Weaving mills that make cotton shirting and sheeting need a replacement for slow, noisy shuttle and rapier machines. They ask for an air jet weaving loom that runs round the clock in a humid, linty hall. It must weave plain cloth with two weft yarns, bind and trim both edges, and wind the cloth up. It must also stop by itself on a broken warp end or a missing pick. One weaver looks after many looms, so yarn repairs and changes of cloth width must be easy.

The loom is a mid-priced product: mills compare price, but they compare air use and stoppages as closely. The maker is a textile machine builder with its own machine shop and a foundry nearby. At this volume it won't pay for hardened press or pressure-casting dies, and two fitters with one crane build each loom.

| Need | Target or limit |
|---|---|
| Yearly volume | 400 |
| Speed | at least 650 picks a minute |
| Cloth width | 1,900 mm or more, resettable over at least 200 mm |
| Heald frames | four, with space for six |
| Warp tension; beat-up force | up to 3,500 N; up to 2,500 N |
| Warp beam, to suit the mill's sizing machine | flanges 800 mm, barrel 178 mm, 2,649 mm long overall |
| Full cloth roll | at least 450 mm across |
| Height of the cloth's fell | 800 to 1,050 mm |
| Floor plot; height | 5.4 x 2.8 m; 1.9 m |
| Mass with a full warp | at most 4,000 kg |
| Electricity | 380 V three-phase, at most 8 kW |
| Air | dry, 6 bar, G3/4 inlet; at most 1.2 m³ free air a minute |
| Safety | ISO 11111; emergency stops at front and back |

---

**What a pick asks for**

I aim for 770 picks a minute, which leaves room above the 650 asked. A pick then lasts 78 ms. If the weft may fly during 160 degrees of the crank, it has 35 ms to cross 2.1 m, or about 60 m/s. The reed, the heald frames and the air all have to fit round that window. For strength I take 3,000 N at beat-up and 4,000 N of warp tension, somewhat above the brief.

The fell goes at 935 mm, within easy reach. The warp climbs from the beam at the back over a sprung back rest and passes the drop wires, healds and reed. The cloth leaves at the front.

**Swinging the reed without bending it**

The reed's tunnel is 195 mm above the rocking shaft, so beat-up asks 3,000 N x 0.195 m = 585 N m. The swing itself is just as serious. With a 27 mm crank and a 97 mm rod, the sley turns back at about 1,760 rad/s², and the 7.5 kg reed alone then needs about 600 N m. So the sley is an aluminium extrusion on six cast aluminium swords. The ductile iron caps under the swords weigh partly against it.

A cam-driven sley could stand quite still while the weft flies, but it needs a second set of cams. I choose a crank and rocker. The short rod makes the sley turn more gently at the back than at the front, which lengthens the open time. Rocker 130 and centres 160 give a swing of 24 degrees, or 82 mm at the fell, and the whole linkage fits in an oil-filled case inside each side frame.

Driving from one end only would save a crank. But at the brief's 2,500 N the 76.2 x 9.5 mm rocking tube would then twist about 0.6 mm at the far end of the reed. Driven from both ends, it lags about 0.15 mm in the middle. So there are two cranks, joined by a second tube of the same size. Taken as simply supported between its end bearings, the rocking tube alone would also bow about 2.2 mm. A greased middle bearing on the breast beam brings that below 0.1 mm, apart from its own play and the beam's give.

The beat-up force by itself puts 585 N m / 127 mm = 4.6 kN on the two rods. If one took it all, its 45 x 34 mm bearing would see 3 MPa. The sley's inertia is a larger load than that, so these bearings are to be tested at speed. Crankshafts and rods are GJS-600 iron, sand cast near to shape, with ground journals and bought steel-backed bronze shells.

**Lifting the frames**

A frame changes over in 320 degrees of the crank, or 69 ms. With the longest stroke that means about 100 m/s², ten times its weight. Cams with return springs are simpler, but each spring would have to hold the full 2,000 N that I allow per frame, and would about double the load on the roller. I use positive cams: two tracks side by side, one lifting and one sinking.

The cams turn at a quarter of the main shaft's speed, through a 1:1 toothed belt and 18:72 bevels, so weaves that repeat on four picks can be cut later. Links and bell cranks carry the motion under the warp. The frame's 2,000 N becomes 2,000 x 150/134 x 237.5/85 = 6.3 kN at the roller in the longest setting at mid-swing, and nearly a tenth more at the top of the stroke. I estimate a contact pressure near 1,000 MPa, so the cams are nitrided 31CrMoV9 and run in oil splashed up by the bevel wheel. Clamps on the cam levers set strokes from about 79 mm at the front frame to 99 mm at the rear one, which keeps the lower warp sheets nearly in one plane under the jets.

The cam box could sit between the side frames and save about 0.3 m of floor. But its oil would then lie beneath the warp, where it is hard to reach. The plot allows it outside, on the right. A handle turns two eccentrics that draw all levers off the cams, so the frames stand level for mending.

Staves are extruded aluminium boxes 11.1 mm thick with 1.8 mm side walls, at a pitch of 18 mm.

**Carrying the weft on little air**

Separate guide plates would have to dip through the warp at every pick. A bought profile reed has the tunnel in its dents, so I take that. Twenty-eight relay nozzles stand 70 mm apart in one aluminium rail, which keeps them at one height and angle. Each of seven valves feeds four, so air blows only where the weft is. Tandem and main nozzles launch each colour, and a stretch nozzle holds the arrived pick taut. Two regulators set main and relay pressure separately.

The relay tank is welded box section, 88.9 mm square with a 4.76 mm wall. At the 8 bar where its relief valve opens, its flat sides bend with 0.8 x 84² / 12 x 6 / 4.76² = 125 MPa, well below the steel's 235 MPa.

**Holding tension from full beam to bare barrel**

At 4,000 N the beam needs 1,400 N m when wound to 700 mm, and only 356 N m on the bare barrel. A friction brake would need resetting all the way down. A servo with a self-locking worm, guided by load cells at the back rest, follows by itself. A second unit of the same type drives the rubber-covered take-up roll. The cloth roll is driven faster than the cloth comes, through a slipping clutch, and its wrinkle bar gives way as it fills to 520 mm.

For other widths, the right temple, cutter, leno unit and beam flange move in 28 mm steps from 1,820 to 2,100 mm.

**Making 400 a year**

Side frames are sand castings of iron. A welded frame would need oil-tight seams round each crank case and many separate pads. The casting brings both, and the portal mill finishes faces and bores. It needs draft, rounded inner corners and machining stock. Cross beams are sawn box section with welded end plates, faced after welding so that all have one length.

Most covers are laser-cut and folded sheet, which needs no dies. Long aluminium profiles repay simple extrusion dies. The cam box's cover is ABS, formed hot over a single raised tool. I buy motors, worm units, feeders, valves, reed, healds, bearings, belts and switchgear.

**Building it up**

The left frame is completed with its crank case first. Beams, bell cranks, take-up roll and leno shaft follow, and the crane slides the right frame on. Then come relay tank, sley, take-up, cloth roll and temples. Main drive, cam box and motor are next, then heald frames, leno units, let-off, drop wires and back rest. Feeders, cabinet and the last covers close the job. The right-hand wiring and the sley's hoses go in while the frame is still open.

**Check against the brief**

- Speed: 960 x 170/212 = 770 picks a minute by the drive; met on paper, and running at that speed is to be tested.
- Width: met for the units that move, at 1,820 to 2,100 mm. The fell support is cut for 1,960 mm, and each other width needs its own. Those aren't in the model yet, so resetting stays open until they are. At 2,100 mm the last relay nozzle stands 150 mm short of the cloth's edge, so arrival there is to be tested.
- Heald frames: four fitted, and the guides have eight slots, so the space is met. More frames need a new camshaft, lever shaft and bell crank shafts, and a wider comb.
- Tension: the drives meet it. 3,500 N asks 1,225 of 1,400 N m at the beam and 287 of 600 N m at the take-up. The structure under tension and beat-up is to be tested.
- Warp beam: met, at 800, 177.8 and 2,649 mm.
- Cloth roll: met, at 520 mm against 450 mm.
- Fell: met, at 935 mm, between 800 and 1,050 mm.
- Size: met, at 4,820 x 2,495 x 1,690 mm within 5,400 x 2,800 x 1,900 mm.
- Mass: about 3,380 kg with a full warp and without oil, of 4,000 kg allowed; met by estimate, to be weighed.
- Electricity: a 4 kW main motor, two 1 kW servos and two 240 W supplies make 6.5 kW. With motors and drives at about 85% efficiency and supplies at 90%, they draw 6 / 0.85 + 0.48 / 0.9 = 7.6 kW of the 8 kW. That counts every unit at full load, while the servos turn slowly and need far less; met by estimate, to be measured.
- Air: pressure and inlet met. I estimate 0.9 of the 1.2 m³ a minute allowed, to be tested.
- Safety: two emergency stops at the front and one at the back are in place. Conformity with ISO 11111 is to be assessed.
- Automatic stops: drop wires, weft feelers and brake are fitted; the stopping angle is to be tested.
- Cloth and repairs: two wefts, leno binding and cutters at both edges are fitted, and the frames level for mending. A weaving trial is to show the cloth and the repair times.
- Mill hall: running round the clock in humid, linty air isn't shown. Bearing lives are to be worked out, and rust and lint tested.
- Noise: not known until a loom is measured.
- Price: not costed. The fitting hours for 400 looms a year are to be worked out too.

The cam rollers are the hardest-worked contact, and their life at full speed needs working out from the maker's load rating, and proving first. The sley is only partly balanced, so the loom must be anchored.

design.py (build123d, millimetres) builds the pieces and their assembly, and ends with product, the parts list, where each made piece names the folder of its shop programs. Its other words: bodies: what moves as one, the first standing still; joins: how the copies of a body hold; joints: a tree, each at 0 in the pose drawn; stops: copies that meet at the end of a range; loops: pins that close a linkage; couples: gears, screws, belts and cables; followers: pushed along until they touch; springs: their two ends; cables: drawn only; order: each copy with the way it comes from, and how far; show: about six seconds of the product at work; stands: false if it is held, hung or bolted down; mounted: what a wall, door or bench holds; yearly: how many are made in a year; spec: the ratings, loads, sizes and flows of such a product; drives: what moves each axis; tools: tool points with their payload; harnesses: wires and cables with their ends, holds and runs, cut to length; fills: oil, gas, sand, potting or vacuum in a vessel, not drawn. Part 1 of 11:

FILE: design.py
"""Air jet weaving loom: 210 cm reed space, set here to 196; two colours, positive cam shedding.

x runs across from the middle, y back from the front feet, z up. Pairs of sizes are (y, z) on shafts that lie across the loom, (x, z) in the shedding motion.
"""

import math
from collections import namedtuple
from contextlib import contextmanager

from build123d import *


def polar(centre, length, angle):
    return centre[0] + length * math.cos(math.radians(angle)), centre[1] + length * math.sin(math.radians(angle))


def heading(start, end):
    return math.degrees(math.atan2(end[1] - start[1], end[0] - start[0]))


def knee(a, arm, b, link, side):
    """Where an arm from a meets a link from b, on the left (1) or right (-1) of the line from a to b."""
    span = math.dist(a, b)
    return polar(a, arm, heading(a, b) + side * math.degrees(math.acos((arm**2 + span**2 - link**2) / (2 * arm * span))))


def spaced(count, pitch, middle=0):
    return [middle + (k - (count - 1) / 2) * pitch for k in range(count)]


def ring(circle, count, start=45, centre=(0, 0)):
    return [polar(centre, circle / 2, start + 360 * k / count) for k in range(count)]


def pulley_radius(teeth):
    return (BELT_PITCH * teeth / math.pi - BELT_DROP) / 2


def belt_wheels(first, second, teeth, length):
    """Two pulleys, and between them the roller that takes up a belt of this length on its slack side."""
    (a, b), centres = map(pulley_radius, teeth), math.dist(first, second)
    slack = length - 2 * centres - BELT_PITCH * sum(teeth) / 2 - (a - b) ** 2 / centres
    middle = polar(first, centres / 2, heading(first, second))
    reach = TENSIONER_D / 2 + BELT_BACK
    return [(*first, a), (*polar(middle, (a + b) / 2 + reach - math.sqrt(slack * centres / 2), heading(first, second) - 90), -reach), (*second, b)]


RIGHT, LEFT, BACK, FRONT, UP, DOWN = (1, 0, 0), (-1, 0, 0), (0, 1, 0), (0, -1, 0), (0, 0, 1), (0, 0, -1)

# ---- Sizes: stock and standards
SHEET, PLATE_5, PLATE_6, PLATE_8, PLATE_10, PLATE_13, PLATE_19, PLATE_25 = 1.9, 4.76, 6.35, 7.94, 9.53, 12.7, 19.05, 25.4
BEND_R, THIN_WALL, THIN_ROD_D, THIN_SHEET, STOUT_PILLAR_R = 3, 3.175, 7.938, 0.91, 12.7
PILLARS = {8: (15.875, 12, 6.2), 12: (2 * STOUT_PILLAR_R, 18, 9.4)}  # by the stud's thread: bar, length of the stud, its relief
RUN, END_PLAY, SEAT = 0.06, 0.2, 0.015  # running clearance off a shaft; play beside a lever; grip of a bearing seat, m5 and M7
GRIP, GROUND_GRIP = 0.05, 0.04  # interference of a press fit, turned and ground
G_HALF, G_INLET = 20.96, 26.44  # ISO 228 G1/2 and G3/4
PITCH = {3: 0.5, 4: 0.7, 5: 0.8, 6: 1, 8: 1.25, 10: 1.5, 12: 1.75, 16: 2, G_HALF: 1.814, G_INLET: 1.814}  # ISO 261 coarse, and the pipe threads
CLEARANCE = {3: 3.4, 4: 4.5, 5: 5.5, 6: 6.6, 8: 9, 10: 11, 12: 13.5, 16: 17.5}  # ISO 273 medium
HEX_HEAD = {6: (10, 4), 8: (13, 5.3), 10: (16, 6.4), 12: (18, 7.5), 16: (24, 10)}  # ISO 4017: across flats, height
CAP_HEAD = {3: (5.5, 2.5), 4: (7, 3), 5: (8.5, 4), 6: (10, 5), 8: (13, 6), 10: (16, 8), 12: (18, 10), 16: (24, 14)}  # ISO 4762: head, socket
BUTTON_HEAD = {4: (7.6, 2.2, 2.5), 5: (9.5, 2.75, 3), 6: (10.5, 3.3, 4), 8: (14, 4.4, 5)}  # ISO 7380: head, height, socket
BEARINGS = {6204: (20, 47, 14, 28.6), 6205: (25, 52, 15, 33.6), 6208: (40, 80, 18, 52.8), 6210: (50, 90, 20, 62.8), 6212: (60, 110, 22, 76)}  # ISO 15: bore, outside, width, inner ring
KEYS = {20: (6, 6, 3.5, 2.8), 25: (8, 7, 4, 3.3), 30: (8, 7, 4, 3.3), 38: (10, 8, 5, 3.3), 40: (12, 8, 5, 3.3), 45: (14, 9, 5.5, 3.8), 50: (14, 9, 5.5, 3.8)}  # DIN 6885: width, height, depth in shaft, in hub
BELT_PITCH, BELT_DROP, BELT_BACK, BELT_GROOVE_D, BELT_GROOVE_DEPTH = 8, 1.37, 2.6, 5.5, 3.4  # ISO 13050 H8M timing belt and pulley
STOP_PIN_D, PIVOT_D, SHORT_PIVOT = 10, 22, 10
NUT_HEIGHT, BOLT_FLANGE = {10: 8.4}, {8: (18, 2), 16: (34.5, 2.4)}  # ISO 4032; DIN 6921: outside, thickness
SHOULDER_SCREWS = {8: (10, 13, 16, 7, 5)}  # ISO 7379, by the thread: shoulder, length of thread, head, its height, socket
CIRCLIPS = {20: (19, 1.2, 24.2), 38: (36, 1.75, 44.4)}  # DIN 471: groove, thickness, outside
TENSIONER_D, TENSIONER_HUB, TENSIONER_THROW, POST_STUD, WIDE_POST_D, NARROW_POST_D = 60, 36, 8, 20, 50.8, 31.75
STOCK, DRAFT, SPOT = 3, 1.2, 1.5  # castings: stock on machined faces, draft, depth of a spot face
BLEND, SMALL_BLEND = 6, 3  # fillets of castings: between walls, and round pads and thin ribs
BACKLASH = 0.06  # of a module, off each tooth

IRON, DUCTILE, STEEL, PANEL, SHAFT, ALLOY, CASE_STEEL = "cast iron", "ductile iron", "mild steel S235", "steel DC01", "steel C45", "alloy steel 42CrMo4", "case-hardening steel 16MnCr5"
ALUMINIUM, EXTRUDED, CAST_ALUMINIUM, STAINLESS, BRONZE, ACETAL = "aluminium 6061-T6", "aluminium 6063-T6", "aluminium A356", "stainless steel 304", "bronze CuSn12", "acetal (POM)"
STRONG_IRON, NITRIDING_STEEL, STRONG_STEEL = "ductile iron GJS-600", "nitriding steel 31CrMoV9", "structural steel S355"
SILVER, CABINET_GREY = "#c4c8cc paint", "#b3b3b8 paint"
GREY, FRAME_GREY, BLUE, BLACK, BRIGHT, ZINC, DARK = "#c3c7cf paint", "#a9afb7 paint", "#3f7fd0 paint", "#131417 paint", "steel", "zinc steel", "blackened steel"

# ---- Sizes: frame
INNER, FRAME_W, FRAME_L, FRAME_H, WALL, RIB = 1250, 150, 1700, 815, 20, 18
BAY, OUTER = INNER + WALL, INNER + FRAME_W  # the pads in the side frame's bays; its rim
WEB, CASE_WEB, FRAME_STOCK, FRAME_EDGE, PAD_MARGIN = 17, 26, 5, 8, 3
FOOT_W, FOOT_H, FOOT_L, SOLE, ANCHOR_D = 110, 70, 380, 30, 22
CLAMP_POCKET_X, CLAMP_POCKET_DEPTH = (40, 70), 60
CASE_Y, CASE_Z = (622, 905), (518, FRAME_H - RIB)  # crank case
REAR_RIB = 1150
LINK_WINDOW = (895, 1060, 410, 490)
BEAM_W, BEAM_H, BEAM_WALL = 101.6, 152.4, 12.7
FRONT_BEAM, REAR_BEAM, BREAST_BEAM, TOP_BEAM = CROSS_BEAMS = [(690, 165), (1360, 165), (535, 720), (1360, 620)]
BEAM_BOLTS = [(y, z) for y in (-75, 75) for z in (-55, 55)]
POST_T, POST_Y, POST_TOP, POST_FOOT = 40, (990, 1120), 1260, 20
RAIL_W, RAIL_H, RAIL = 50.8, 88.9, (845, 1178)
RAIL_BOLT_X, RAIL_BOLT_PITCH, RAIL_PLUG = 1226, 42, (44, 41.275, 73.025)
POST_PAD, RAIL_LUG = 2, 45
CENTRE_GUIDE_X, GUIDE_ROD_D = 90, 15.875
GUIDE_SPIGOT_D, GUIDE_SPIGOT_L = 14, 30

# ---- Sizes: beat-up
ROCK = (715, 740)
CENTRES, CRANK, ROD, ROCKER = 160, 27, 97, 130
MAIN = polar(ROCK, CENTRES, -55)
BEAT_PIN = knee(ROCK, ROCKER, MAIN, ROD + CRANK, 1)  # crank and rod in line: the reed stands upright at the fell
AFTER_BEAT, BEAT_UP = 90, 3000  # degrees of the crank as drawn; newtons at the fell
CRANK_ANGLE = heading(MAIN, BEAT_PIN) + AFTER_BEAT
CRANK_PIN = polar(MAIN, CRANK, CRANK_ANGLE)
ROCKER_PIN = knee(ROCK, ROCKER, CRANK_PIN, ROD, 1)
SLEY_ANGLE = heading(ROCK, ROCKER_PIN) - heading(ROCK, BEAT_PIN)
JOURNAL_D, SHOULDER_D, CRANK_PIN_D, ROCKER_PIN_D, SHAFT_END_D = 50, 60, 45, 25, 45
HOLDER_D, HOLDER_FLANGE, HOLDER_T, HOLDER_CIRCLE = 106, 150, 16, 128
SEAL_D, SEAL_W = 68, 8  # DIN 3760 50 x 68 x 8
SHOULDERS, ROD_X, FORK_T = (28, 148), (70, 105), 18  # along the shafts, from the frame's inner face
ROD_BOLTS, ROD_LUG, SHELL_T, SHELL_CRUSH, FORK_ROOT = 64, 22, 2, 0.04, 60
CRANK_WEBS = [(0, 0, 38), (CRANK, 0, 32)]
COVER_T, COVER_BOSS, COVER_TOP, GASKET_T, GASKET_GAP = 12, 30, FRAME_H - 0.5, 1, 0.85
CASE_RIM = (CASE_Y[0] - RIB, CASE_Y[1] + RIB, CASE_Z[0] - RIB, FRAME_H)
COVER_DOWELS = [(CASE_Y[0] - RIB / 2, 580), (CASE_Y[1] + RIB / 2, 730)]
COVER_BOLTS = [(y, z) for y in (CASE_Y[0] - RIB / 2, 800, CASE_Y[1] + RIB / 2) for z in (CASE_Z[0] - RIB / 2, CASE_Z[1] + RIB / 2)] + [(y, 655) for y in (CASE_Y[0] - RIB / 2, CASE_Y[1] + RIB / 2)]
OIL_PLUGS, OIL_GLASS = [(860, 765), (650, 534)], (690, 575)
HUB_X, HUB_L, HUB_D, COUPLING_D, COUPLING_T, COUPLING_CIRCLE = 1150, 70, 78, 126, 18, 102
CROSS_SHAFT_D, CROSS_SHAFT_WALL, MIDDLE_BORE, HUB_FLANGE_T, FITTED = 76.2, 9.525, 74, 27, (8, 30)
SWORD_XS, SWORD_W, SWORD_BOLTS = spaced(6, 420), 44, 102

# ---- Sizes: sley, as (back, up) from the rocking shaft with the reed upright
SLEY_X, SLEY_U, SLEY_V = (-1260, 1390), (-22, 30), (105, 146)
REED_X, REED_U, REED_V, REED_RAIL = (-1030, 1390), (3, 11), (128, 285), 18
TUNNEL = (-4, 195)
WEDGE_TOP, WEDGE_FOOT, WEDGE_XS, REED_LOCK_XS = 25, 22, spaced(12, 210, 180), (-1005, 1300)
END_PITCH = 8
WIDTH_STEP = 28
WIDTH_SHIFTS = spaced(11, WIDTH_STEP)  # the right temple, cutter, leno unit and beam flange move with the cloth's edge: widths of 1820 to 2100
CLOTH_X = (-1020, 940)
FELL = (ROCK[0], ROCK[1] + TUNNEL[1])
RELAY_STEM, RELAY_BORE, RELAY_JET_D, RELAY_RISE, RELAY_TURN = (-36, 50), 3, 1.5, 9, 5  # the jet meets the tunnel's axis at the next nozzle
RELAY_XS, RELAY_FOOT, RELAY_LEAN, RELAY_D, RELAY_NECK_D = spaced(28, 70, -15), (-34, 144), 24, 4.5, 3.9
RELAY_SCREWS = spaced(5, 420, sum(RELAY_XS) / len(RELAY_XS))
NOZZLE_D, NOZZLE_BODY, NOZZLE_L, NOZZLE_GAP, NOZZLE_SLANT = 18, 45, 210, 23, 2.25
NOZZLE_COLLAR, NOZZLE_SPOT_D = (21, 21), 11  # round the air inlet; the flat seat of the elbow's sealing ring
NOZZLE_X, NOZZLE_TUBE_D, NOZZLE_WALL, TUBE_SEAT_D = -1256, 6.35, 1.2, 6
NEEDLE_SEAT, NEEDLE_BORE, TUBE_SEAT = (10, 24), 2, 20
FEELER_XS, STRETCH_X, STRETCH_WAY_D, STRETCH_JET_D, STRETCH_SLANT = (1120, 1228), 1185, 4, 2, 40
FEELER_ROW = range(976, 1283, 18)  # tapped holes along which feelers and stretch nozzle are moved

# ---- Sizes: heald frames, with heights from the healds' eyes
FRAME_PITCH, FIRST_FRAME, FRAME_COUNT, FRAME_ROOM, OVERTRAVEL = 18, 915, 4, 8, 2
SHED_TOP = FELL[1]  # the eyes' greatest height: the shed opens round the reed's tunnel, which sinks as it swings back
FRAME_YS = [FIRST_FRAME + k * FRAME_PITCH for k in range(FRAME_COUNT)]
STAVE_HALF, STAVE_T, STAVE_Z, STAVE_LIP = 1180, 11.112, (221, 341), 175
STAVE_PORT, STAVE_SLOTS, STAVE_SLOT, STAVE_SLOT_Z = sum(STAVE_Z) / 2, spaced(23, 90), (30, 15), 205
STAVE_WALL, STAVE_EDGE, STAVE_RIB, STAY_TONGUE, TONGUE_Z = 1.8, 3, 11, 6.35, (240, 270)
STAY_W, TONGUE_T = 25.4, STAVE_T - 2 * STAVE_WALL - END_PLAY
HEALD_ROD_Y, HEALD_ROD_T, HEALD_ROD_Z = 0.5, 1.52, (168, 190)
SEPARATOR_XS = spaced(3, 735)
GUIDE_X, GUIDE_H, GUIDE_ZS, GUIDE_BOLT_Y = 1190, 60, (730, 1075), 1075
GUIDE_SLOT, GUIDE_DEPTH = STAVE_T + 0.3, STAVE_HALF + STAY_W + 0.3 - GUIDE_X
LUG_X, LUG_L, LUG_T, LUG_SCREWS = 700, 86, 12, 76
END_XS = list(range(CLOTH_X[0] + END_PITCH // 2, CLOTH_X[1], END_PITCH))
CATCH_XS = spaced(3, END_PITCH, 1100)  # healds of the catch cords, which weave the tips of the picks into the waste edge

# ---- Sizes: shedding motion
LEVER_Y = -STAVE_T / 2  # levers lie flush with the front of their frame
LINK_Y = LEVER_Y + PLATE_6 / 2  # the middle plane of levers, links and cam
PIN_D, EYE_D, EYE_W, EYE_R, LEVER_SHAFT_D, LEVER_HUB_D = 16, 24, 8, 20, 38.1, 48
LINK_W, LINK_T, LINK_END, LINK_FORK, FORK_GAP = 31.75, 15.875, 16, 42, EYE_W + 2 * END_PLAY
ARM_W, CLAMP_REACH, CLAMP_WALLS = 38.1, 48, (5, 16)  # a link clamp slides on its arm, with the eye so far beside it
BELL_ARM, BELL_UPRIGHT, BELL_Z, BELL_SHAFT_END, GREASE_WAY_D = 150, 134, 280, 25, 5
BELLS = [(x + BELL_ARM, BELL_Z) for x in (LUG_X, -LUG_X)]
LIFT_ROD, DRIVE_LINK, GREASE_HOLE_D = 218, 1080, 3
CAMSHAFT, CAM_CENTRES, CAM_BEARING = (2070, 180), 135, 130
LEVER_SHAFT = polar(CAMSHAFT, CAM_CENTRES, CAM_BEARING)
LEVER_ARM, LEVER_ANGLE, LEVER_SWING = 268, 92, 10.5
CLAMP_ARMS = spaced(FRAME_COUNT, 15, 215)
ROLLER_D, ROLLER_ARM, ROLLER_ANGLES, CAM_T = 90, 85, (1, -101), FRAME_PITCH / 2
ROLLER_YS, ROLLER_BRIDGES, CHEEK_R = spaced(2, CAM_T, LINK_Y), [(28, 48, 24), (-53, -22, 24)], 12.5
CAM_PLAY = 0.02  # at each roller
CAM_RATIO, CAM_DWELL, CAM_BORE, CAM_SHOULDER_D, CAM_KEY_L = 4, 10, 45, 56, 90
CAM_JOURNAL, CAM_NUT_PITCH, CAM_THREAD = 40, 1.5, (19.5, 31)  # the thread runs so far behind the rear stand's face
CAM_TURN = (AFTER_BEAT - 110) / CAM_RATIO  # the frames cross at 290 degrees, and the shed is widest 110 after beat-up
ECCENTRIC, ECCENTRIC_D, ECCENTRIC_COLLAR, LEVELLING, STOP_BAR_D = 18, 86, 6, 80, 25.4
ECCENTRIC_ANGLE = CAM_BEARING - 90 - LEVELLING / 2
LEVEL_AXIS = polar(LEVER_SHAFT, -ECCENTRIC, ECCENTRIC_ANGLE)
LEVEL_NOSE = (*polar(LEVEL_AXIS, 68, -105), 9)
STOP_BAR = polar(polar(LEVER_SHAFT, ROLLER_ARM, ROLLER_ANGLES[0] + LEVER_SWING), (ROLLER_D + STOP_BAR_D) / 2 + 0.6, 100)
STAND_YS, STAND_T, STAND_X, STAND_FOOT_T = (820, 1130), 40, (1880, 2190), 27
BEVEL_MODULE, BEVEL_TEETH, BEVEL_FACE, BEVEL_HUB_D, BEVEL_RECESS = 3, (18, 72), 28, 70, 32
CAM_INPUT, PINION_TURN = (660, CAMSHAFT[1]), 180 / BEVEL_TEETH[0]
PINION_BEARINGS, PINION_HOUSING_D, PINION_CIRCLE = (1745, 1926), 100, 120
CAM_TIES, CAM_TIE_D = [(530, 140), (1090, 140)], 50.8

# ---- Sizes: cam box
BOX_X, BOX_Y, BOX_H, BOX_WALL, BOX_SIDE = (1745, 2250), (470, 1450), 122, 16, 30
CAM_COVER_T, CAM_COVER_R, CAM_COVER_LEAN, BOX_OIL_LEVEL, SHIELD_T = 4, 14, 0.05, 100, 20
COVER_LUG, COVER_LUG_XS = (40, 18, 12), (1830, 2070)
BOX_DRAIN, BOX_GLASS = (1950, 26), (2050, 92)  # in the back wall
CAM_COVER_SIDE = [(2272, BOX_H), (2268, 200, 40), (2132, 465, 16), (2004, 465, 40), (1792, 366, 30), (1779, BOX_H)]
CAM_COVER_FRONT = [(1414 + 358 * CAM_COVER_LEAN, BOX_H), (1414, 480, 16), (778, 480, 16), (700, 315, 16), (503, 198, 16), (503 - 76 * CAM_COVER_LEAN, BOX_H)]
OIL_FILLER, FILLER_D, FILLER_SCOOP = (2198, 545), 42, 74
PULLEY_SHIELD_X = 1560
HANDLE_Y, HANDLE_HUB_D, HANDLE_HUB_L, HANDLE_FLAT, HANDLE_ANGLE = 1476, 76, 60, 31, -28
HANDLE_KNEE, HANDLE_END = polar((0, 0), 212, HANDLE_ANGLE), (329, -106, 11)  # from the lever shaft
HOOK_DROP, HOOK_PIN_D, HOOK_OPEN, HOOK_STOP = 100, 12, 10, (43, -8)  # the handle's latch; its stop pin as radius and angle

# ---- Sizes: main drive
MOTOR, MOTOR_X, MOTOR_L, MOTOR_D = (1520, 726), 1565, 435, 264
MOTOR_H, MOTOR_FEET, MOTOR_FIRST, MOTOR_SHAFT = 132, (178, 216), 89, (38, 80)  # IEC 132M feet and shaft
V_BELT_X, V_PULLEY_W, V_GROOVES, MOTOR_PULLEY, MAIN_PULLEY = 1487, 50, spaced(3, 15, 25), 170, 212  # SPA, pitch diameters
BRAKE_X, BRAKE_D = OUTER + COVER_BOSS, 190
SHED_BELT_X, SHED_BELT_W, SHED_TEETH, HAND_WHEEL_X = 1570, 54, 56, 1645
SHED_BELT = belt_wheels(MAIN, CAM_INPUT, (SHED_TEETH,) * 2, 1360)
SHELF_HALF, SHELF_T, SHELF_DROP, SHELF_STOCK, SHELF_BACK, MOTOR_SLIDE = 138, 22, 290, 4, 152, (-14, 26)
JACK_X, JACK_LUG, JACK_Z = 1790, (-166, -146), 9
TERMINAL_BOX_X = (4, 84)
MOTOR_RPM, MOTOR_TORQUE = 960, 40
PICKS = MOTOR_RPM * MOTOR_PULLEY / MAIN_PULLEY

# ---- Sizes: take-up
ROLL_HALF, CLOTH_T, CLOTH_START = 1150, 0.4, (FELL[0] - 14, FELL[1] - 2)
TAKE_UP, TAKE_UP_D, TAKE_UP_TUBE = (235, 725), 164, 158.75
PRESS_D, PRESS_TUBE, ROLL_WALL = 86, 76.2, 6.35
NIP, NIP_SQUEEZE = (TAKE_UP_D + PRESS_D) / 2, 0.4
TOP_PRESS, LOW_PRESS, GUIDE_ROLL = polar(TAKE_UP, NIP - NIP_SQUEEZE, 90), polar(TAKE_UP, NIP, -50), (22, 724)  # the low one
BREAST_BAR, BREAST_BAR_D, GUARD_RODS, GUARD_ROD_D = (465, 872), 50.8, [(315, 880), (372, 880)], 25.4
BRACKET_X, BRACKET_BOLTS = INNER - PLATE_25, [(105, 775), (365, 785)]
PRESS_PIVOT, PRESS_TAIL, PRESS_SEAT, PRESS_RELEASE = (175, 595), (392, 600), 520, 4
RELEASE_PIVOT, RELEASE_PIN, RELEASE_TURN, PAST_CENTRE = (270, 558), (268, 602), 78, 8  # the handles' cams
SLEEVE, SLEEVE_D, SLEEVE_FLANGE = polar(TOP_PRESS, 3, 180), 66, (76, 12)  # the top press roll's eccentrics
CLOTH_ROLL, CLOTH_CORE, CLOTH_WOUND, CLOTH_JOURNAL = (180, 315), 101.6, 116, 40
CLOTH_MODULE, CLOTH_GEARS, CLOTH_GEAR_X, CLOTH_GEAR_W = 2.5, (30, 40), 1196, 20
CLUTCH = polar(CLOTH_ROLL, 110, -90)
CLOTH_IDLER = knee(CLUTCH, CLOTH_MODULE * CLOTH_GEARS[0], CLOTH_ROLL, CLOTH_MODULE * sum(CLOTH_GEARS) / 2, -1)
CLOTH_BELT_X, CLOTH_BELT_W, CLOTH_TEETH = 1345, 24, (54, 22)
CLOTH_BELT = belt_wheels(CLUTCH, TAKE_UP, CLOTH_TEETH[::-1], 1360)
LINING_T, CLUTCH_PLATE_T, DISC_SPRING_H, CLUTCH_THREAD, CLUTCH_FLATS = 3, 8, 2.8, 33, 17
ROLL_PLUG_L, ROLL_SPIGOT_D = 60, 55
PRESS_SPRING_D, PRESS_WIRE, PRESS_COILS, PRESS_FREE = 24, 4, 12, 94
LATCH_PIVOT, LATCH_TAIL, LATCH_OPEN = (290, 378), (335, 378, 10), 45
WRINKLE_BAR, WRINKLE_D, WRINKLE_PIVOT, WRINKLE_SWING, WRINKLE_STOP = (334, 285), 50.8, (444, 110), 39, 60
APRON, APRON_HALF, APRON_ROD_D = [(70, 670), (330, 556), (470, 450), (516, 290)], 1165, 19.05
APRON_RODS = [polar(polar(b, 30, heading(b, a)), SHEET + APRON_ROD_D / 2, heading(a, b) + 90) for a, b in zip(APRON[1:], APRON[2:])]
TAKE_UP_MODULE, TAKE_UP_GEARS, TAKE_UP_GEAR_X, TAKE_UP_MESH = 3, (20, 100), 1406, -30
TAKE_UP_PINION = polar(TAKE_UP, TAKE_UP_MODULE * sum(TAKE_UP_GEARS) / 2, TAKE_UP_MESH)
WORM_W, WORM_CIRCLE, WORM_SHAFT, GEAR_W = 120, 115, 30, 32  # servo worm units
SERVO_SOCKETS = [(x, -136, -140) for x in spaced(2, 36, WORM_W / 2)]  # encoder and power
PULLER_X, PULLER_W, PULLER_D, PULLER_ROLLER_D = 1508, 64, 204, 88
PULLER_HUB = PULLER_W - 8
PULLER_ROLLER = polar(TAKE_UP, (PULLER_D + PULLER_ROLLER_D) / 2, -58)
PULLER_PIVOT, PULLER_TIP, PULLER_SPRING, PULLER_OPEN = (420, 625), (62, 492), [(170, 548), (170, 745)], 6
PULLER_LEVER_X, PULLER_NOSE, PULLER_HOLE_D = 1475, (*PULLER_SPRING[0], 22), 30
PULLER_SPRING_D, PULLER_WIRE, PULLER_COILS, PULLER_FREE = 16, 2, 61, 150
PULLER_HOOK = (STOP_PIN_D + PULLER_WIRE + RUN) / 2  # from a dowel's axis to the middle of the hook's wire
PULLER_FITTED = math.dist(*PULLER_SPRING) + 2 * PULLER_HOOK
WASTE_CHUTE, WASTE_EYE_D = [(400, 548), (340, 540), (222, 425)], 14

# ---- Sizes: temples and cutters
TEMPLE_BAR_Y, TEMPLE_BAR_Z, TEMPLE_RISERS, RISER_Y = (535, 611.2), 828, spaced(4, 560), 555
TEMPLE, TEMPLE_D, TEMPLE_L, TEMPLE_ROOT = (638, 914), 24, 190, (95, 150)
TEMPLE_FACE = TEMPLE_BAR_Z + PLATE_25
TEMPLE_FOOT, TEMPLE_BACK, TEMPLE_LID, TEMPLE_AXLE_D, TEMPLE_SEAT_D = TEMPLE_FACE - TEMPLE[1], 20, 17, 18, 17
SPIKE_H, SPIKE_ROWS, SPIKE_PITCH = 1.25, 12, 10
TEMPLE_LIPS, LIP_R = [polar((0, 0), 16.4, angle) for angle in (18, 162)], 2.5  # they wrap the cloth 94 degrees round the roller
FELL_KNEE = (670, 924.5)
FELL_SUPPORT = [(TEMPLE_BAR_Y[0], TEMPLE_FACE), (619, TEMPLE_FACE), FELL_KNEE, polar(FELL_KNEE, 24, 6)]
CUTTER_XS, CUTTER, CUTTER_SWING = {-1: 1036, 1: 954}, (680, 937), 20  # x of the cut
# The first side of a blade cuts. The left scissors reach past the fell, and the fixed blade's nose lifts the pick into them at beat-up.
# The right ones stop short of the reed, with that nose turned to the front, and the cloth carries the picks in.
FIXED_BLADE = [(10, -4), (-24, -4), (-33, -10), (-31, -13), (9, -13)]
LEFT_BLADE, RIGHT_BLADE = [(-7, -9), (44, 9), (40, 14), (-7, 6, 4)], [(-7, -9), (24, 2), (20, 8), (-7, 6, 4)]
FIXED_BLADE_Y, FIXED_BLADE_T, MOVING_BLADE_T, BLADE_BEVEL = 14, 1.5, 2, 60
BLADE_SCREWS = [(CUTTER[0] + y, CUTTER[1] - 9.5) for y in spaced(2, 9, FIXED_BLADE_Y)]

# ---- Sizes: let-off
WARP_BEAM, BARREL_D, BARREL_WALL, FLANGE_D, WARP_BEAM_L, WARP_D = (1920, 480), 177.8, 12.7, 800, 2649, 700
FLANGE_XS, CAP_TILT = {-1: 10 - CLOTH_X[0], 1: CLOTH_X[1] + 10}, 45
BARREL_HALF, BARREL_SEAT, BARREL_SEAT_L, FLANGE_HUB, WARP_TENSION = 1196, 154, 60, 44, 4000
DIMPLE_D, DIMPLE = 12.5, 8  # in the barrel, for the flanges' screws
LET_OFF_MODULE, LET_OFF_GEARS, BEAM_GEAR_X, BEAM_GEAR_CIRCLE = 4, (20, 140), 1200, 124
LET_OFF_PINION = polar(WARP_BEAM, LET_OFF_MODULE * sum(LET_OFF_GEARS) / 2, 180)
STAND_MIDDLE, STAND_FRONT, STAND_BACK, STAND_HALF, MOUNT_T = INNER + FOOT_W / 2, FRAME_L - WARP_BEAM[0], 400, 35, 25
STAND_LEDGE = STAND_FRONT + MOUNT_T, STAND_FRONT + 2 * MOUNT_T, WARP_BEAM[1] + 18, WARP_BEAM[1] + 80  # under the upper bolts
STAND_CAP_BOLTS, CAP_EAR, CAP_HALF, CAP_GAP, CAP_T = 160, 100, 20, 1, 25
joint_face = lambda reach, stock=0: polar(polar((0, WARP_BEAM[1]), stock, CAP_TILT), reach, CAP_TILT - 90)
STAND_JOINT = [joint_face(-130), joint_face(110), joint_face(110, 40), joint_face(-130, 40)]
PINION_GUARD_Y, PINION_GUARD_H, PINION_GUARD_X = (1530, 1646), 180, 8 - BEAM_GEAR_X

# ---- Sizes: back rest and warp stop motion
BACK_REST, BACK_REST_D, BACK_REST_WALL, BACK_REST_HALF, EASING_X = (2330, 1003), 114.3, 12.7, 1265, 1345
EASING_PIVOT, EASING_HALF, EASING, WEB_T = (2365, 880), 60, 5, 30
EASING_SPRING_Y, EASING_SPRING_Z, EASING_PIN_D = (2140, 2255), 985, 25
EASING_SPRING_D, EASING_WIRE, EASING_COILS, EASING_FREE = 60, 12, 3.5, 118.5  # 550 N/mm: the warp's 4000 N holds the levers 2 to 3 degrees off their front stops
DROPPER_Y, DROPPER_TUBES, CONTACT_BARS, DROPPER_TUBE_D = 1490, spaced(2, 200), spaced(FRAME_COUNT, 30), 25.4
WARP_SLOPE = heading((FRAME_YS[1], FELL[1]), (BACK_REST[0], BACK_REST[1] + BACK_REST_D / 2))
DROPPER = (DROPPER_Y, FELL[1] + (DROPPER_Y - FRAME_YS[1]) * math.tan(math.radians(WARP_SLOPE)))
SHED_START, WARP_SHEET_END = (polar(DROPPER, y - 10, WARP_SLOPE) for y in DROPPER_TUBES)
CONTACT_T, CONTACT_Z, CONTACT_SLOT = 3.04, (22, 47), (28, 3, 8)  # the slot's length, width and depth

# ---- Sizes: leno units
LENO_SHAFT, LENO_MODULE, LENO_GEARS, LENO_GEAR_W, LENO_MESH = (1215, 750), 2, (44, 88), 12, 120
LENO = polar(LENO_SHAFT, LENO_MODULE * sum(LENO_GEARS) / 2, LENO_MESH)
LENO_XS = {-1: 1125, 1: 1045}
PLANET_MODULE, PLANET_X, PLANET_W, PLANET_BORE, LENO_PIN_D = 1.5, 16.4, 8, 16, 8
PLANET_TEETH = SUN_TEETH, IDLER_TEETH, BOBBIN_TEETH = 28, 19, 14  # the planets turn backward, so each yarn eye runs up and down a narrow ellipse
PLANET_ARMS = [PLANET_MODULE * teeth / 2 for teeth in (SUN_TEETH + IDLER_TEETH, SUN_TEETH + 2 * IDLER_TEETH + BOBBIN_TEETH)]
PLANET_DISC, BOBBIN_X, BOBBIN_L, BOBBIN_D, BOBBIN_BORE, BOBBIN_RING = (12, 19), 21.2, 36, 56, 24, (21, 2)
LENO_WIRE, LENO_EYE, LENO_LOOP, BRAKE_SIDE = 1, 54, 31, -BOBBIN_D / 2 - 0.2
LENO_ARM = [(PLANET_DISC[0], 20, BRAKE_SIDE), *((BOBBIN_X + 1.5, *p) for p in ((20, BRAKE_SIDE), (-LENO_LOOP, BRAKE_SIDE), (-LENO_LOOP, LENO_LOOP), (25, LENO_LOOP))), (62, LENO_EYE - 1, 4), (74, LENO_EYE - 1, 4), (74, LENO_EYE, -4), (66, LENO_EYE + 1, -4), (66, LENO_EYE + 2, 8)], LENO_WIRE, 2
LENO_HOOD, LENO_HOOD_W = [(170, -111), (118, -40), (118, 118, 112), (-118, 118, 112), (-118, -49), (-10, -157)], 90
LENO_BELT_X, LENO_BELT_W, LENO_TEETH = 1480, 24, 36
LENO_BELT = belt_wheels(MAIN, LENO_SHAFT, (LENO_TEETH,) * 2, 1160)

# ---- Sizes: weft supply
FEEDER_POST, FEEDER_YAW, FEEDER_POST_W, FEEDER_POST_H = (-2072, 711), 14, 50.8, 1090
FEEDER_PIVOTS = [(1058, 0), (760, 15)]  # height of the bracket's bolt, and the feeder's tilt
FEEDER_FROM_PIVOT, FEEDER_SIDE, FEEDER_BOLT_X = (-270, 110), 105, -70  # winder ring from that bolt; axis from the bracket
CONE_X, CONE_L, CONE_D, CONE_T, CONE_EYE_D = 185, 235, 184, 1.52, 12
CONE_RING_BORE, ANCHOR_HOLE_D = CONE_D + 0.1, 18
HOOP_X, HOOP_D, HOOP = -1385, 15.875, [(800, FRAME_H + PLATE_10), (800, 1340), (1965, 1414)]
HOOP_POST_Y, SCREEN_Y, SCREEN_LOW = 1660, (1232, 1764), 1120
TANDEM, TANDEM_YAW, TANDEM_DIP, TANDEM_ARM_Z = (-1700, 648, 1122), 11, 16, 1142
TANDEM_PLACE = Pos(*TANDEM) * Rot(0, 0, TANDEM_YAW) * Rot(0, TANDEM_DIP, 0)
TANDEM_RUN = [tuple((TANDEM_PLACE * Pos(x, 26, 0)).position) for x in (300, 22)]
SPOOL_Y, SPOOL_Z, SPOOL_X = 762, 1074, (-1205, -1065)
YARN_HOOP = [(0, y - HOOP[0][0], z - HOOP[0][1]) for y, z in HOOP], HOOP_D, 60  # bent rods: line, diameter and bend radius
TANDEM_ARM = [(HOOP_X, HOOP[0][0] - HOOP_D / 2, TANDEM_ARM_Z), (HOOP_X, TANDEM_RUN[0][1] - 10, TANDEM_ARM_Z), *TANDEM_RUN], HOOP_D, 24
SPOOL_ARM = [(HOOP_X + HOOP_D / 2, HOOP[0][0], SPOOL_Z + 42), (SPOOL_X[0] - 40, HOOP[0][0], SPOOL_Z + 42), (SPOOL_X[0] - 40, SPOOL_Y, SPOOL_Z), (SPOOL_X[1], SPOOL_Y, SPOOL_Z)], THIN_ROD_D, 14

# ---- Sizes: air
RELAY_TANK, RELAY_TANK_W, AIR_BAR, AIR_PORT_D = (590, 500), 88.9, 6, 10
RELAY_OUTLETS, MAIN_VALVE_XS, VALVE_H, VALVE_T, VALVE_PORT_Y, MAIN_OUTLET, COIL_D, COIL_Y = spaced(4, 13), spaced(4, 52), 28, 30, 14, 10, 30, 48
VALVE_XS = [(first + last) / 2 for first, last in zip(RELAY_XS[::4], RELAY_XS[3::4])]
MIDDLE_X, STRETCH_PORT = VALVE_XS[3], (-20, SLEY_U[0] - PLATE_13 / 2, 118)  # the rocking shaft's middle bearing stands between two relay hoses
RELAY_PORTS, TANK_FACING = (*VALVE_XS, STRETCH_X + STRETCH_PORT[0]), 0.5
NOZZLE_PORT_X, ELBOW_MOUTH, FITTING_H, FITTING_BORE, HOSE_HOLE_D = 15, (17, 0, 9.5), 30, 12, 36
TANK_HOSE = (16, FITTING_BORE)
TANK_PORTS = [(-20, z) for z in spaced(2, 54)]  # drain below; inlet or relief valve above
FILTER_X, FILTER_W, REGULATOR_W, PIPE_Y, PIPE_Z, SERVICE_HALF = -1700, 84, 48, -44, 385, 30
REGULATOR_XS = spaced(2, REGULATOR_W, FILTER_X + FILTER_W / 2 + REGULATOR_W)
AIR_PANEL_X, AIR_PANEL_Z, MAIN_TANK_W, MAIN_TANK_L, MAIN_TANK_WALL = (-1740, -1480), (170, 790), 88.9, 220, 9.525

# ---- Sizes: covers. Lines run from the back over the top and down the front.
RIGHT_COVER, LEFT_COVER, COVER_LOW, COVER_FRONT = (INNER, 1450), (-1755, -1285), 70, -15
RIGHT_FRONT = [(COVER_FRONT, FRAME_H), (-37, 611), (-10, 353), (COVER_FRONT, COVER_LOW)]
LEFT_FRONT = [(COVER_FRONT, FRAME_H - 2), (-43, 547), (-29, 262), (COVER_FRONT, COVER_LOW)]
RIGHT_BACK, LEFT_BACK = 598, 470
COVER_WINDOW, COVER_SCREWS, COVER_PLUG = (135, 445, 565, 760), [(111, 701), (111, 484), (400, 150)], (211, 418)
CONSOLE_NOSE, CONSOLE_SLOPE = (COVER_FRONT, 880), 9
console_top = lambda y: (y, CONSOLE_NOSE[1] + (y - CONSOLE_NOSE[0]) * math.tan(math.radians(CONSOLE_SLOPE)))
RIGHT_CONSOLE = [(RIGHT_BACK, FRAME_H), (RIGHT_BACK, 878), (485, 892), console_top(485), CONSOLE_NOSE, (COVER_FRONT, FRAME_H)]
LEFT_CONSOLE = [(LEFT_BACK, FRAME_H), console_top(LEFT_BACK), CONSOLE_NOSE, (COVER_FRONT, FRAME_H)]
BUTTON_X, BUTTON_HOLE, SIDE_BUTTON = 1350, 22.5, (180, 858)  # 22 mm devices
BUTTONS = [("Stop button", 22, 55), ("Inch button", -22, 150), ("Inch button", -22, 252), ("Emergency stop", 24, 252)]  # outward, and up the slope
AIR_BOX_SCREWS, AIR_DOOR_HINGES = [(50, 560), (50, 130), (400, 180)], (170, 660)
DOOR_OPEN, HINGE_D, HINGE_L = 110, 14, 40
DOOR_HANDLE = [(0, 0, -55), (28, 0, -55), (28, 0, 55), (0, 0, 55)], THIN_ROD_D, 10
AIR_BOX = [(-OUTER - 2, LEFT_BACK), (LEFT_COVER[0], LEFT_BACK), (LEFT_COVER[0], 1)]
GUARD_X, GUARD_SEAM, GUARD_Y, GUARD_LOW, GUARD_TOP, GUARD_LEDGE = (1402, 1715), 1558, (600, 1378), 232, 902, 655
GUARD_FRONT = [(1078, GUARD_TOP, 16), (1062, 822, 22), (GUARD_Y[0], 822), (GUARD_Y[0], GUARD_LOW)]
DECK_HOLE, GUARD_HOLE = (1541, 1232), (1235, 785)
DECK_X, DECK_Y, DECK_SCREWS = 1290, (1128, 1676), [(x, y) for x in (1320, 1375) for y in (1200, 1600)]
GUARD_SCREWS, PANEL_X, PANEL_SCREWS = [(650, 692), (1159, 790)], 1731, [(850, 405), (1340, 405), (1340, 560)]
BELT_GUARD = [(DECK_Y[1], 610), (DECK_Y[1], GUARD_TOP), *GUARD_FRONT]
PULLEY_GUARD = [(GUARD_Y[1], GUARD_LOW), (GUARD_Y[1], GUARD_TOP), *GUARD_FRONT]
GUARD_PANEL = [(PANEL_X, GUARD_LOW), (PANEL_X, GUARD_LEDGE - 10), (GUARD_X[1] + 1.2, GUARD_LEDGE + 2)]
GRIP_W, GRIP_H = 200, 52  # recessed handles
TIMING_GUARD, TIMING_GUARD_X, TIMING_SCREWS = [(GUARD_Y[0], 492), (493, 492), (425, 404), (425, GUARD_LOW)], (1453, 1695), [(470, 330), (560, 385)]
HOOD, HOOD_Y = [(2106, 478), (1983, 640), (PANEL_X, 640)], (888, 1300)
LENO_GUARD, LENO_GUARD_X, LENO_GUARD_SCREWS = [(1290, 496), (1290, FRAME_H + 3), (600, FRAME_H + 3), (600, 496)], (OUTER - BAY - GUARD_X[1], -GUARD_X[0]), [(980, 560), (1230, 600)]
BIN = (1620, 130)
WASTE_EYE = (RIGHT_COVER[1] + 108, 470, 938)
WASTE_EDGE = [(1100, 690, FELL[1]), (WASTE_EYE[0], 500, WASTE_EYE[2]), (WASTE_EYE[0], 460, WASTE_EYE[2]), (WASTE_EYE[0], 340, 671), (WASTE_EYE[0], 238, 606), (WASTE_EYE[0], 205, 480), (WASTE_EYE[0], 190, 40)]

# ---- Sizes: cabinet, bobbin stand and lamp
CABINET_X, CABINET_Y, CABINET_H, CABINET_DOOR_T = (1652, 1988), (1680, 2320), 1295, 22
CABINET_HINGES, CABINET_GLAND, ISOLATOR, RESET_X = (200, 1020), (1757, 908), (1869, 1190), 1813
CREEL_XS, CREEL_YS, CREEL_DISC_Z, CONE_H = spaced(3, 112, 1798), (1860, 2100), 60, 175
GALLOWS_X, GALLOWS_H = (1650, 1972), 345
GALLOWS = [(0, 0, 0), (0, 0, GALLOWS_H), (GALLOWS_X[0] - GALLOWS_X[1], 0, GALLOWS_H)], THIN_ROD_D, 16
SHROUD_X, SHROUD_Y, SHROUD_H, SHROUD_T, SHROUD_EYE_D = (1545, 2006), (1770, 2220), 390, 2, 12
AERIAL = (1706, 1712)
HOSE_XS, HOSE_Z = (-1530, -1490, -1360, -1325), 895  # where the hoses leave the left console
CORD_TUBE = 12, "#d9cfa8 plastic", [((1790, SHROUD_Y[0], CABINET_H + 22), FRONT), ((1815, 1640, CABINET_H - 30), DOWN), ((1812, 1640, 1150), DOWN), ((1795, 1670, 1000), DOWN), ((1790, 1670, 840), DOWN)]  # the catch cords leave their stand in it
LAMP, LAMP_D, LAMP_POLE_D, LAMP_POLE_Z, LAMP_TIER = (INNER + POST_T + 15.875, 850), 40, 31.75, (1140, 1410), 53

# ---- Sizes: cabinet gear. Depths are counted from the mounting plate's face.
SPACER_L, GEAR_Y, GEAR_Z = 20, (1762, 2302), (100, 1278)
GEAR_X = CABINET_X[0] + SHEET + SPACER_L + PLATE_5
GEAR_BOLTS = [(y, z) for y in (GEAR_Y[0] + 14, GEAR_Y[1] - 14) for z in (190, 1170)]
DUCT_W, DUCT_H, DUCT_WALL, DUCT_Y, SLOT_COUNT, SLOT_PITCH, SLOT_W = 40, 80, 1.5, 2020, 14, 30, 19
DUCT_L, SLOT_YS = SLOT_COUNT * SLOT_PITCH, spaced(SLOT_COUNT, SLOT_PITCH, DUCT_Y)
FEED_DUCT, MAINS_DUCT, MOTOR_DUCT, SIGNAL_DUCT = DUCT_ZS = 1245, 1025, 625, 355
MAINS_RAIL, LOW_RAIL, DRIVE_TOP, LOW_TIES = 1135, 225, 950, 122
DIN_RAIL_W, DIN_RAIL_H, DIN_RAIL_T, RAIL_BACK, RAIL_BARB = 35, 7.5, 1, 1, 0.8  # IEC 60715 TH 35; a unit's back stands so far off the plate
POWER_DEPTH, CONTROL_DEPTH, MOTOR_DEPTH = 30, 60, 125  # of the terminals, and of their wires in the ducts
GEAR = {"Breaker": (54, 85, 75), "Contactor": (45, 80, 90), "Terminal strip": (60, 56, 58), "Power supply": (65, 125, 120), "Safety relay": (45, 100, 115), "Inverter": (150, 250, 175), "Servo drive": (85, 190, 180)}  # width, height, depth
ENTRY_Y, NEAR_RISER, CONTROL_RISER, MAINS_RISER = 1725, 1782, 2255, 2278
SUPPLY_ENTRY, UPPER_ENTRY, MOTOR_ENTRY, GLAND_BORE, CONDUIT_HOLE, CONDUIT_D = FEED_DUCT + 10, 1040, 850, 12.5, 42, 34.5
VENT_X, VENT_ZS, VENT_HOLE, FAN_DEPTH = 1870, (260, 1120), 125, 60
REAR_STOP = (1850, 940)  # within reach from the warp beam and back rest
LOCK_Y, LOCK_ZS, LOCK_GRIP, LOCK_TURN, SEAL_T = 2268, (360, 1000), 42, 90, 12
CATCH_L, CATCH_W, CATCH_FOOT, DOOR_SWITCH_Z = 30, 20, 50, 400
CABINET_SWITCH, SWITCH_X = (CABINET_X[1] + CABINET_DOOR_T - SHEET, CABINET_Y[1] - SHEET, 450), (-100, -40)
CATCH = [(CATCH_L, SHEET), (0, SHEET), (0, SHEET - CATCH_FOOT)]
STUD_SEAT, MOUNT_H, FEEDER_ENTRY = 8, 6, (-1722, 125)

# ---- Sizes: cable trays and ways through the side frames
TRAY_W, TRAY_H, TRAY_HALF, CROSS_TRAY_Z, SIDE_TRAY_Z, SIDE_TRAY_Y = 70, 40, 1020, 205, 256, (920, 1290)
TRAY = [(0, TRAY_H), (0, 0), (TRAY_W, 0), (TRAY_W, TRAY_H)]
TRAY_TIES, SIDE_TIES = spaced(6, 396), spaced(2, 330, sum(SIDE_TRAY_Y) / 2)
CONSOLE_FORKS, RELAY_HOSE_XS = (240, 340), (-85, -42, 42, 85)  # along the frame's top; beside their valve
FEELER_TIE_X, CUTTER_TIE_XS, CONSOLE_WAY_X = 950, {-1: -1020, 1: 985}, 1305
SIDE_TRAY = [(0, TRAY_H + 24), *TRAY[1:]]
SERVO_WAY, SIGNAL_WAY, BRAKE_WAY, LET_OFF_WAY, UPPER_WAY, LOWER_WAY = (1530, 170), (1530, 274), (810, 300), (1482, 205), (565, 345), (565, 275)

# ---- Sizes: boards. A socket is its place along the edge, the edge (as the angle that it faces), and the net on each pin.
BOARD_L, BOARD_W, BOARD_T, BOARD_HOLE_D, STANDOFF_L = 220, 130, 1.6, 4.3, 12
BOARD_HOLES = [(x, y) for x in spaced(2, 204) for y in spaced(2, 88)]
CONTROL_BOARD, VALVE_BOARD = (GEAR_X, SLOT_YS[6] + 3, 490), (LEFT_COVER[0] + SHEET, 190, 420)
AERIAL_SOCKET = (-60, 42)
BUS = ["CANH", "CANL", "GND"]
BUTTON_NETS = ["STOP", "FORWARD", "REVERSE", "START"]
LAMP_NETS = ["GREEN", "AMBER", "BLUE", "RED"]
LINK = [*BUS, "S11", "LOOP1", "S21", "LOOP2", "GND"]  # both channels of the stop circuit go round the left side first
CONTROL_SOCKETS = {
    "J1": (90, 270, ["+24V", "GND"]),
    "J2": (30, 270, ["+24V_AUX", "GND", "S11", "S12", "S21", "S22", "SAFE"]),
    "J3": (60, 270, ["+24V_AUX", "GND"]),
    "J4": (-30, 270, LINK),
    "J5": (-90, 270, ["+24V_AUX", *BUTTON_NETS, "LOOP1", "S12", "LOOP2", "S22"]),
    "J6": (-60, 270, ["+24V_OUT", "BRAKE", "+24V_OUT", "CUTTER"]),
    "J7": (0, 270, ["+24V_AUX", "GND", "FEELER1", "+24V_AUX", "GND", "FEELER2"]),
    "J8": (0, 90, BUS),
    "J9": (0, 180, ["+24V_AUX", *LAMP_NETS, "+24V_AUX", "WARP_LAMP", "WARP", "+24V_AUX", "CELL2"]),
    "J10": (-30, 90, ["+24V_AUX", "CELL1"]),
}
coils = lambda *names: [net for name in names for net in ("+24V_OUT", name)]
VALVE_SOCKETS = {
    "J1": (-52, 270, ["+24V", "GND"]),
    "J2": (-80, 270, [net for k in (1, 2) for net in (f"+24V_F{k}", "GND", f"PIN{k}", f"YARN{k}")]),
    "J3": (-24, 270, LINK),
    "J4": (30, 270, coils(*(f"RELAY{k + 1}" for k in range(len(VALVE_XS))), "STRETCH")),
    "J5": (82, 270, [*coils("CUTTER"), "+24V_AUX", "GND", "ENC_A", "ENC_B", "ENC_Z"]),
    "J6": (-74, 90, ["+24V_AUX", *BUTTON_NETS, "S11", "DOOR1", "S21", "DOOR2"]),
    "J7": (-38, 90, ["DOOR1", "LOOP1", "DOOR2", "LOOP2"]),
    "J8": (60, 90, coils("TANDEM2", "TANDEM1", "MAIN2", "MAIN1")),
}

# ---- Features. Each acts on the piece that is being built. Outlines lie across "X" as (y, z), across "Y" as (x, z), across "Z" as (x, y).
ADD, CUT, KEEP = Mode.ADD, Mode.SUBTRACT, Mode.INTERSECT
ACROSS = {"X": (Plane.YZ, Vector(RIGHT)), "Y": (Plane.XZ, Vector(BACK)), "Z": (Plane.XY, Vector(UP))}
CENTRE = [(0, 0)]
PIECES, HOLES = {}, {}  # what each piece is; the holes and keyways that its fastenings need, in its own coordinates


def course(wheels, closed=True, shift=0):
    """Tangents and arcs round circles (u, v, r), anticlockwise where r is positive; shift moves the line to its right."""
    wheels = [(u, v, r + shift) for u, v, r in wheels]
    if len(wheels) == 1:
        return [Edge.make_circle(wheels[0][2], Plane(wheels[0][:2]))]
    pairs = list(zip(wheels, wheels[1:] + wheels[:closed]))
    ways = [heading(a, b) - math.degrees(math.asin((b[2] - a[2]) / math.dist(a[:2], b[:2]))) for a, b in pairs]
    edges = []
    for k, ((a, b), way) in enumerate(zip(pairs, ways)):
        if a[2] and (k or closed):
            turn = (way - ways[k - 1]) % math.copysign(360, a[2])
            edges.append(Edge.make_three_point_arc(*(polar(a, a[2], way - 90 - turn * f) for f in (1, 0.5, 0))))
        edges.append(Edge.make_line(polar(a, a[2], way - 90), polar(b, b[2], way - 90)))
    return edges


def corners(points, closed=True, sheet=0):
    """The circles that round the corners (u, v, radius) of a line; with sheet, the bends of a strip that lies to its left."""
    wheels = []
    for k, point in enumerate(points):
        if not closed and k in (0, len(points) - 1):
            wheels.append((*point[:2], 0))
            continue
        way = heading(points[k - 1], point)
        turn = (heading(point, points[(k + 1) % len(points)]) - way + 180) % 360 - 180
        radius = (point[2] if len(point) > 2 else max(BEND_R, sheet) if sheet else 0) + sheet * (turn > 0)
        wheels.append((*polar(point, radius / math.cos(math.radians(turn / 2)), way + turn / 2 + math.copysign(90, turn)), math.copysign(radius, turn)))
    return wheels


def oblong(u0, u1, v0, v1, r=0):
    return [(u0, v0, r), (u1, v0, r), (u1, v1, r), (u0, v1, r)]


def outline(points):
    return Face(Wire(course(corners(points))))


def pad(axis, faces, start, end, mode=ADD):
    """Extrudes flat faces along an axis."""
    plane, way = ACROSS[axis]
    extrude([Pos(way * min(start, end)) * (plane * face) for face in faces], abs(end - start), dir=way, mode=mode)


def prism(axis, points, start, end, mode=ADD):
    pad(axis, [outline(points)], start, end, mode)


def hexagon(flats, start, end):
    prism("Z", ring(flats / math.cos(math.radians(30)), 6, 0), start, end)


def lobe(axis, wheels, start, end, mode=ADD):
    """A lever or web, drawn round its bosses."""
    pad(axis, [Face(Wire(course(wheels)))], start, end, mode)


def drafted(axis, wheels, parting, *ends, mode=ADD, radius=0):
    """A cast form round circles, or round corners(): it draws in from the parting to each end, where radius rounds it."""
    (plane, way), face = ACROSS[axis], Face(Wire(course(wheels)))
    for end in ends:
        form = Solid.extrude_taper(face if face.normal_at().Z > 0 else -face, (0, 0, abs(end - parting)), DRAFT)
        if radius:
            form = form.fillet(radius, form.edges().group_by(Axis.Z)[-1])
        add(Pos(way * parting) * (plane * (form if (end - parting) * way.dot(plane.z_dir) > 0 else form.mirror(Plane.XY))), mode=mode)


def opening(axis, wheels, half):
    """A cast opening through a piece that is parted in its middle plane."""
    for face in (-half, half):
        drafted(axis, wheels, face, 0, mode=CUT)


def inside_corners(casting, shortest=0):
    """The edges along which two walls meet in a hollow."""
    normals, solid = {}, casting.solid()
    for face in solid.faces():
        for edge in face.edges():
            normals.setdefault(edge, []).append(face.normal_at(edge @ 0.5))
    return ShapeList(edge for edge, (a, *b) in normals.items() if b and edge.length > shortest and a.get_angle(b[0]) > 35 and solid.is_inside(edge @ 0.5 + (a - b[0]) / 20))


def disc(centre, d):
    return [(*centre[:2], d / 2)]

def patch(u0, u1, v0, v1, r=0):
    return corners(oblong(u0, u1, v0, v1, r))


def block(x0, x1, y0, y1, z0, z1, mode=ADD):
    with Locations(((x0 + x1) / 2, (y0 + y1) / 2, (z0 + z1) / 2)):
        Box(abs(x1 - x0), abs(y1 - y0), abs(z1 - z0), mode=mode)


def boss(axis, centres, d, start, end, mode=ADD):
    pad(axis, [Pos(*centre) * Face(Wire.make_circle(d / 2)) for centre in centres], start, end, mode)


def bore(axis, centres, d, start, end):
    boss(axis, centres, d, start, end, CUT)


def arc_slot(axis, radius, first, last, start, end):
    """Lets a stop pin go round the origin from the first angle to the last."""
    play = math.degrees(END_PLAY / radius)
    with BuildSketch(mode=Mode.PRIVATE) as slot:
        SlotArc(Edge.make_three_point_arc(*(polar((0, 0), radius, angle) for angle in (first + play, (first + last) / 2, last - play))), STOP_PIN_D + 2 * END_PLAY)
    pad(axis, slot.faces(), start, end, CUT)


def spun(axis, points, mode=ADD):
    """Revolves a section of (place along the axis, radius, corner radius)."""
    plane = {"X": Plane.XY, "Y": Plane.YZ, "Z": Plane.ZX}[axis]
    revolve(plane * outline(points), Axis((0, 0, 0), ACROSS[axis][1]), mode=mode)


def stepped(axis, start, steps, hole=0, lead=0.5, mode=ADD):
    """A turned piece from start through steps (diameter, up to), with a lead-in at both ends."""
    points, at = [], start
    for d, end in steps:
        points, at = points + [(at, d / 2), (end, d / 2)], end
    if lead:
        first, last = points[0][1], points[-1][1]
        points = [(start, first - lead), (start + lead, first), *points[1:-1], (at - lead, last), (at, last - lead)]
    spun(axis, [(start, hole / 2), *points, (at, hole / 2)], mode)


def tube(axis, d, wall, start, end):
    stepped(axis, start, [(d, end)], d - 2 * wall, 0)


def box_tube(axis, width, height, wall, start, end):
    outer, inner = (outline(oblong(-width / 2 + t, width / 2 - t, -height / 2 + t, height / 2 - t, 1.5 * wall - t)).outer_wire() for t in (0, wall))
    pad(axis, [Face(outer, [inner])], start, end)


def strip(wheels, thickness):
    """The section of a strip that lies to the left of an open course."""
    near, far = course(wheels, False), course(wheels, False, -thickness)
    return Face(Wire([*near, Edge.make_line(near[-1] @ 1, far[-1] @ 1), *far, Edge.make_line(far[0] @ 0, near[0] @ 0)]))


def band(axis, wheels, thickness, start, end):
    pad(axis, [strip(wheels, thickness)], start, end)


def folded(axis, points, start, end, thickness=SHEET):
    """Sheet bent along a line of points, lying to its left."""
    band(axis, corners(points, False, thickness), thickness, start, end)


def cheek(axis, points, closing, start, end):
    """A flat side that fits inside folded(points), closed through further corners."""
    edges = course(corners(points, False, SHEET), False, -SHEET)
    rest = [edges[-1] @ 1, *closing, edges[0] @ 0]
    pad(axis, [Face(Wire(edges + [Edge.make_line(a, b) for a, b in zip(rest, rest[1:])]))], start, end)
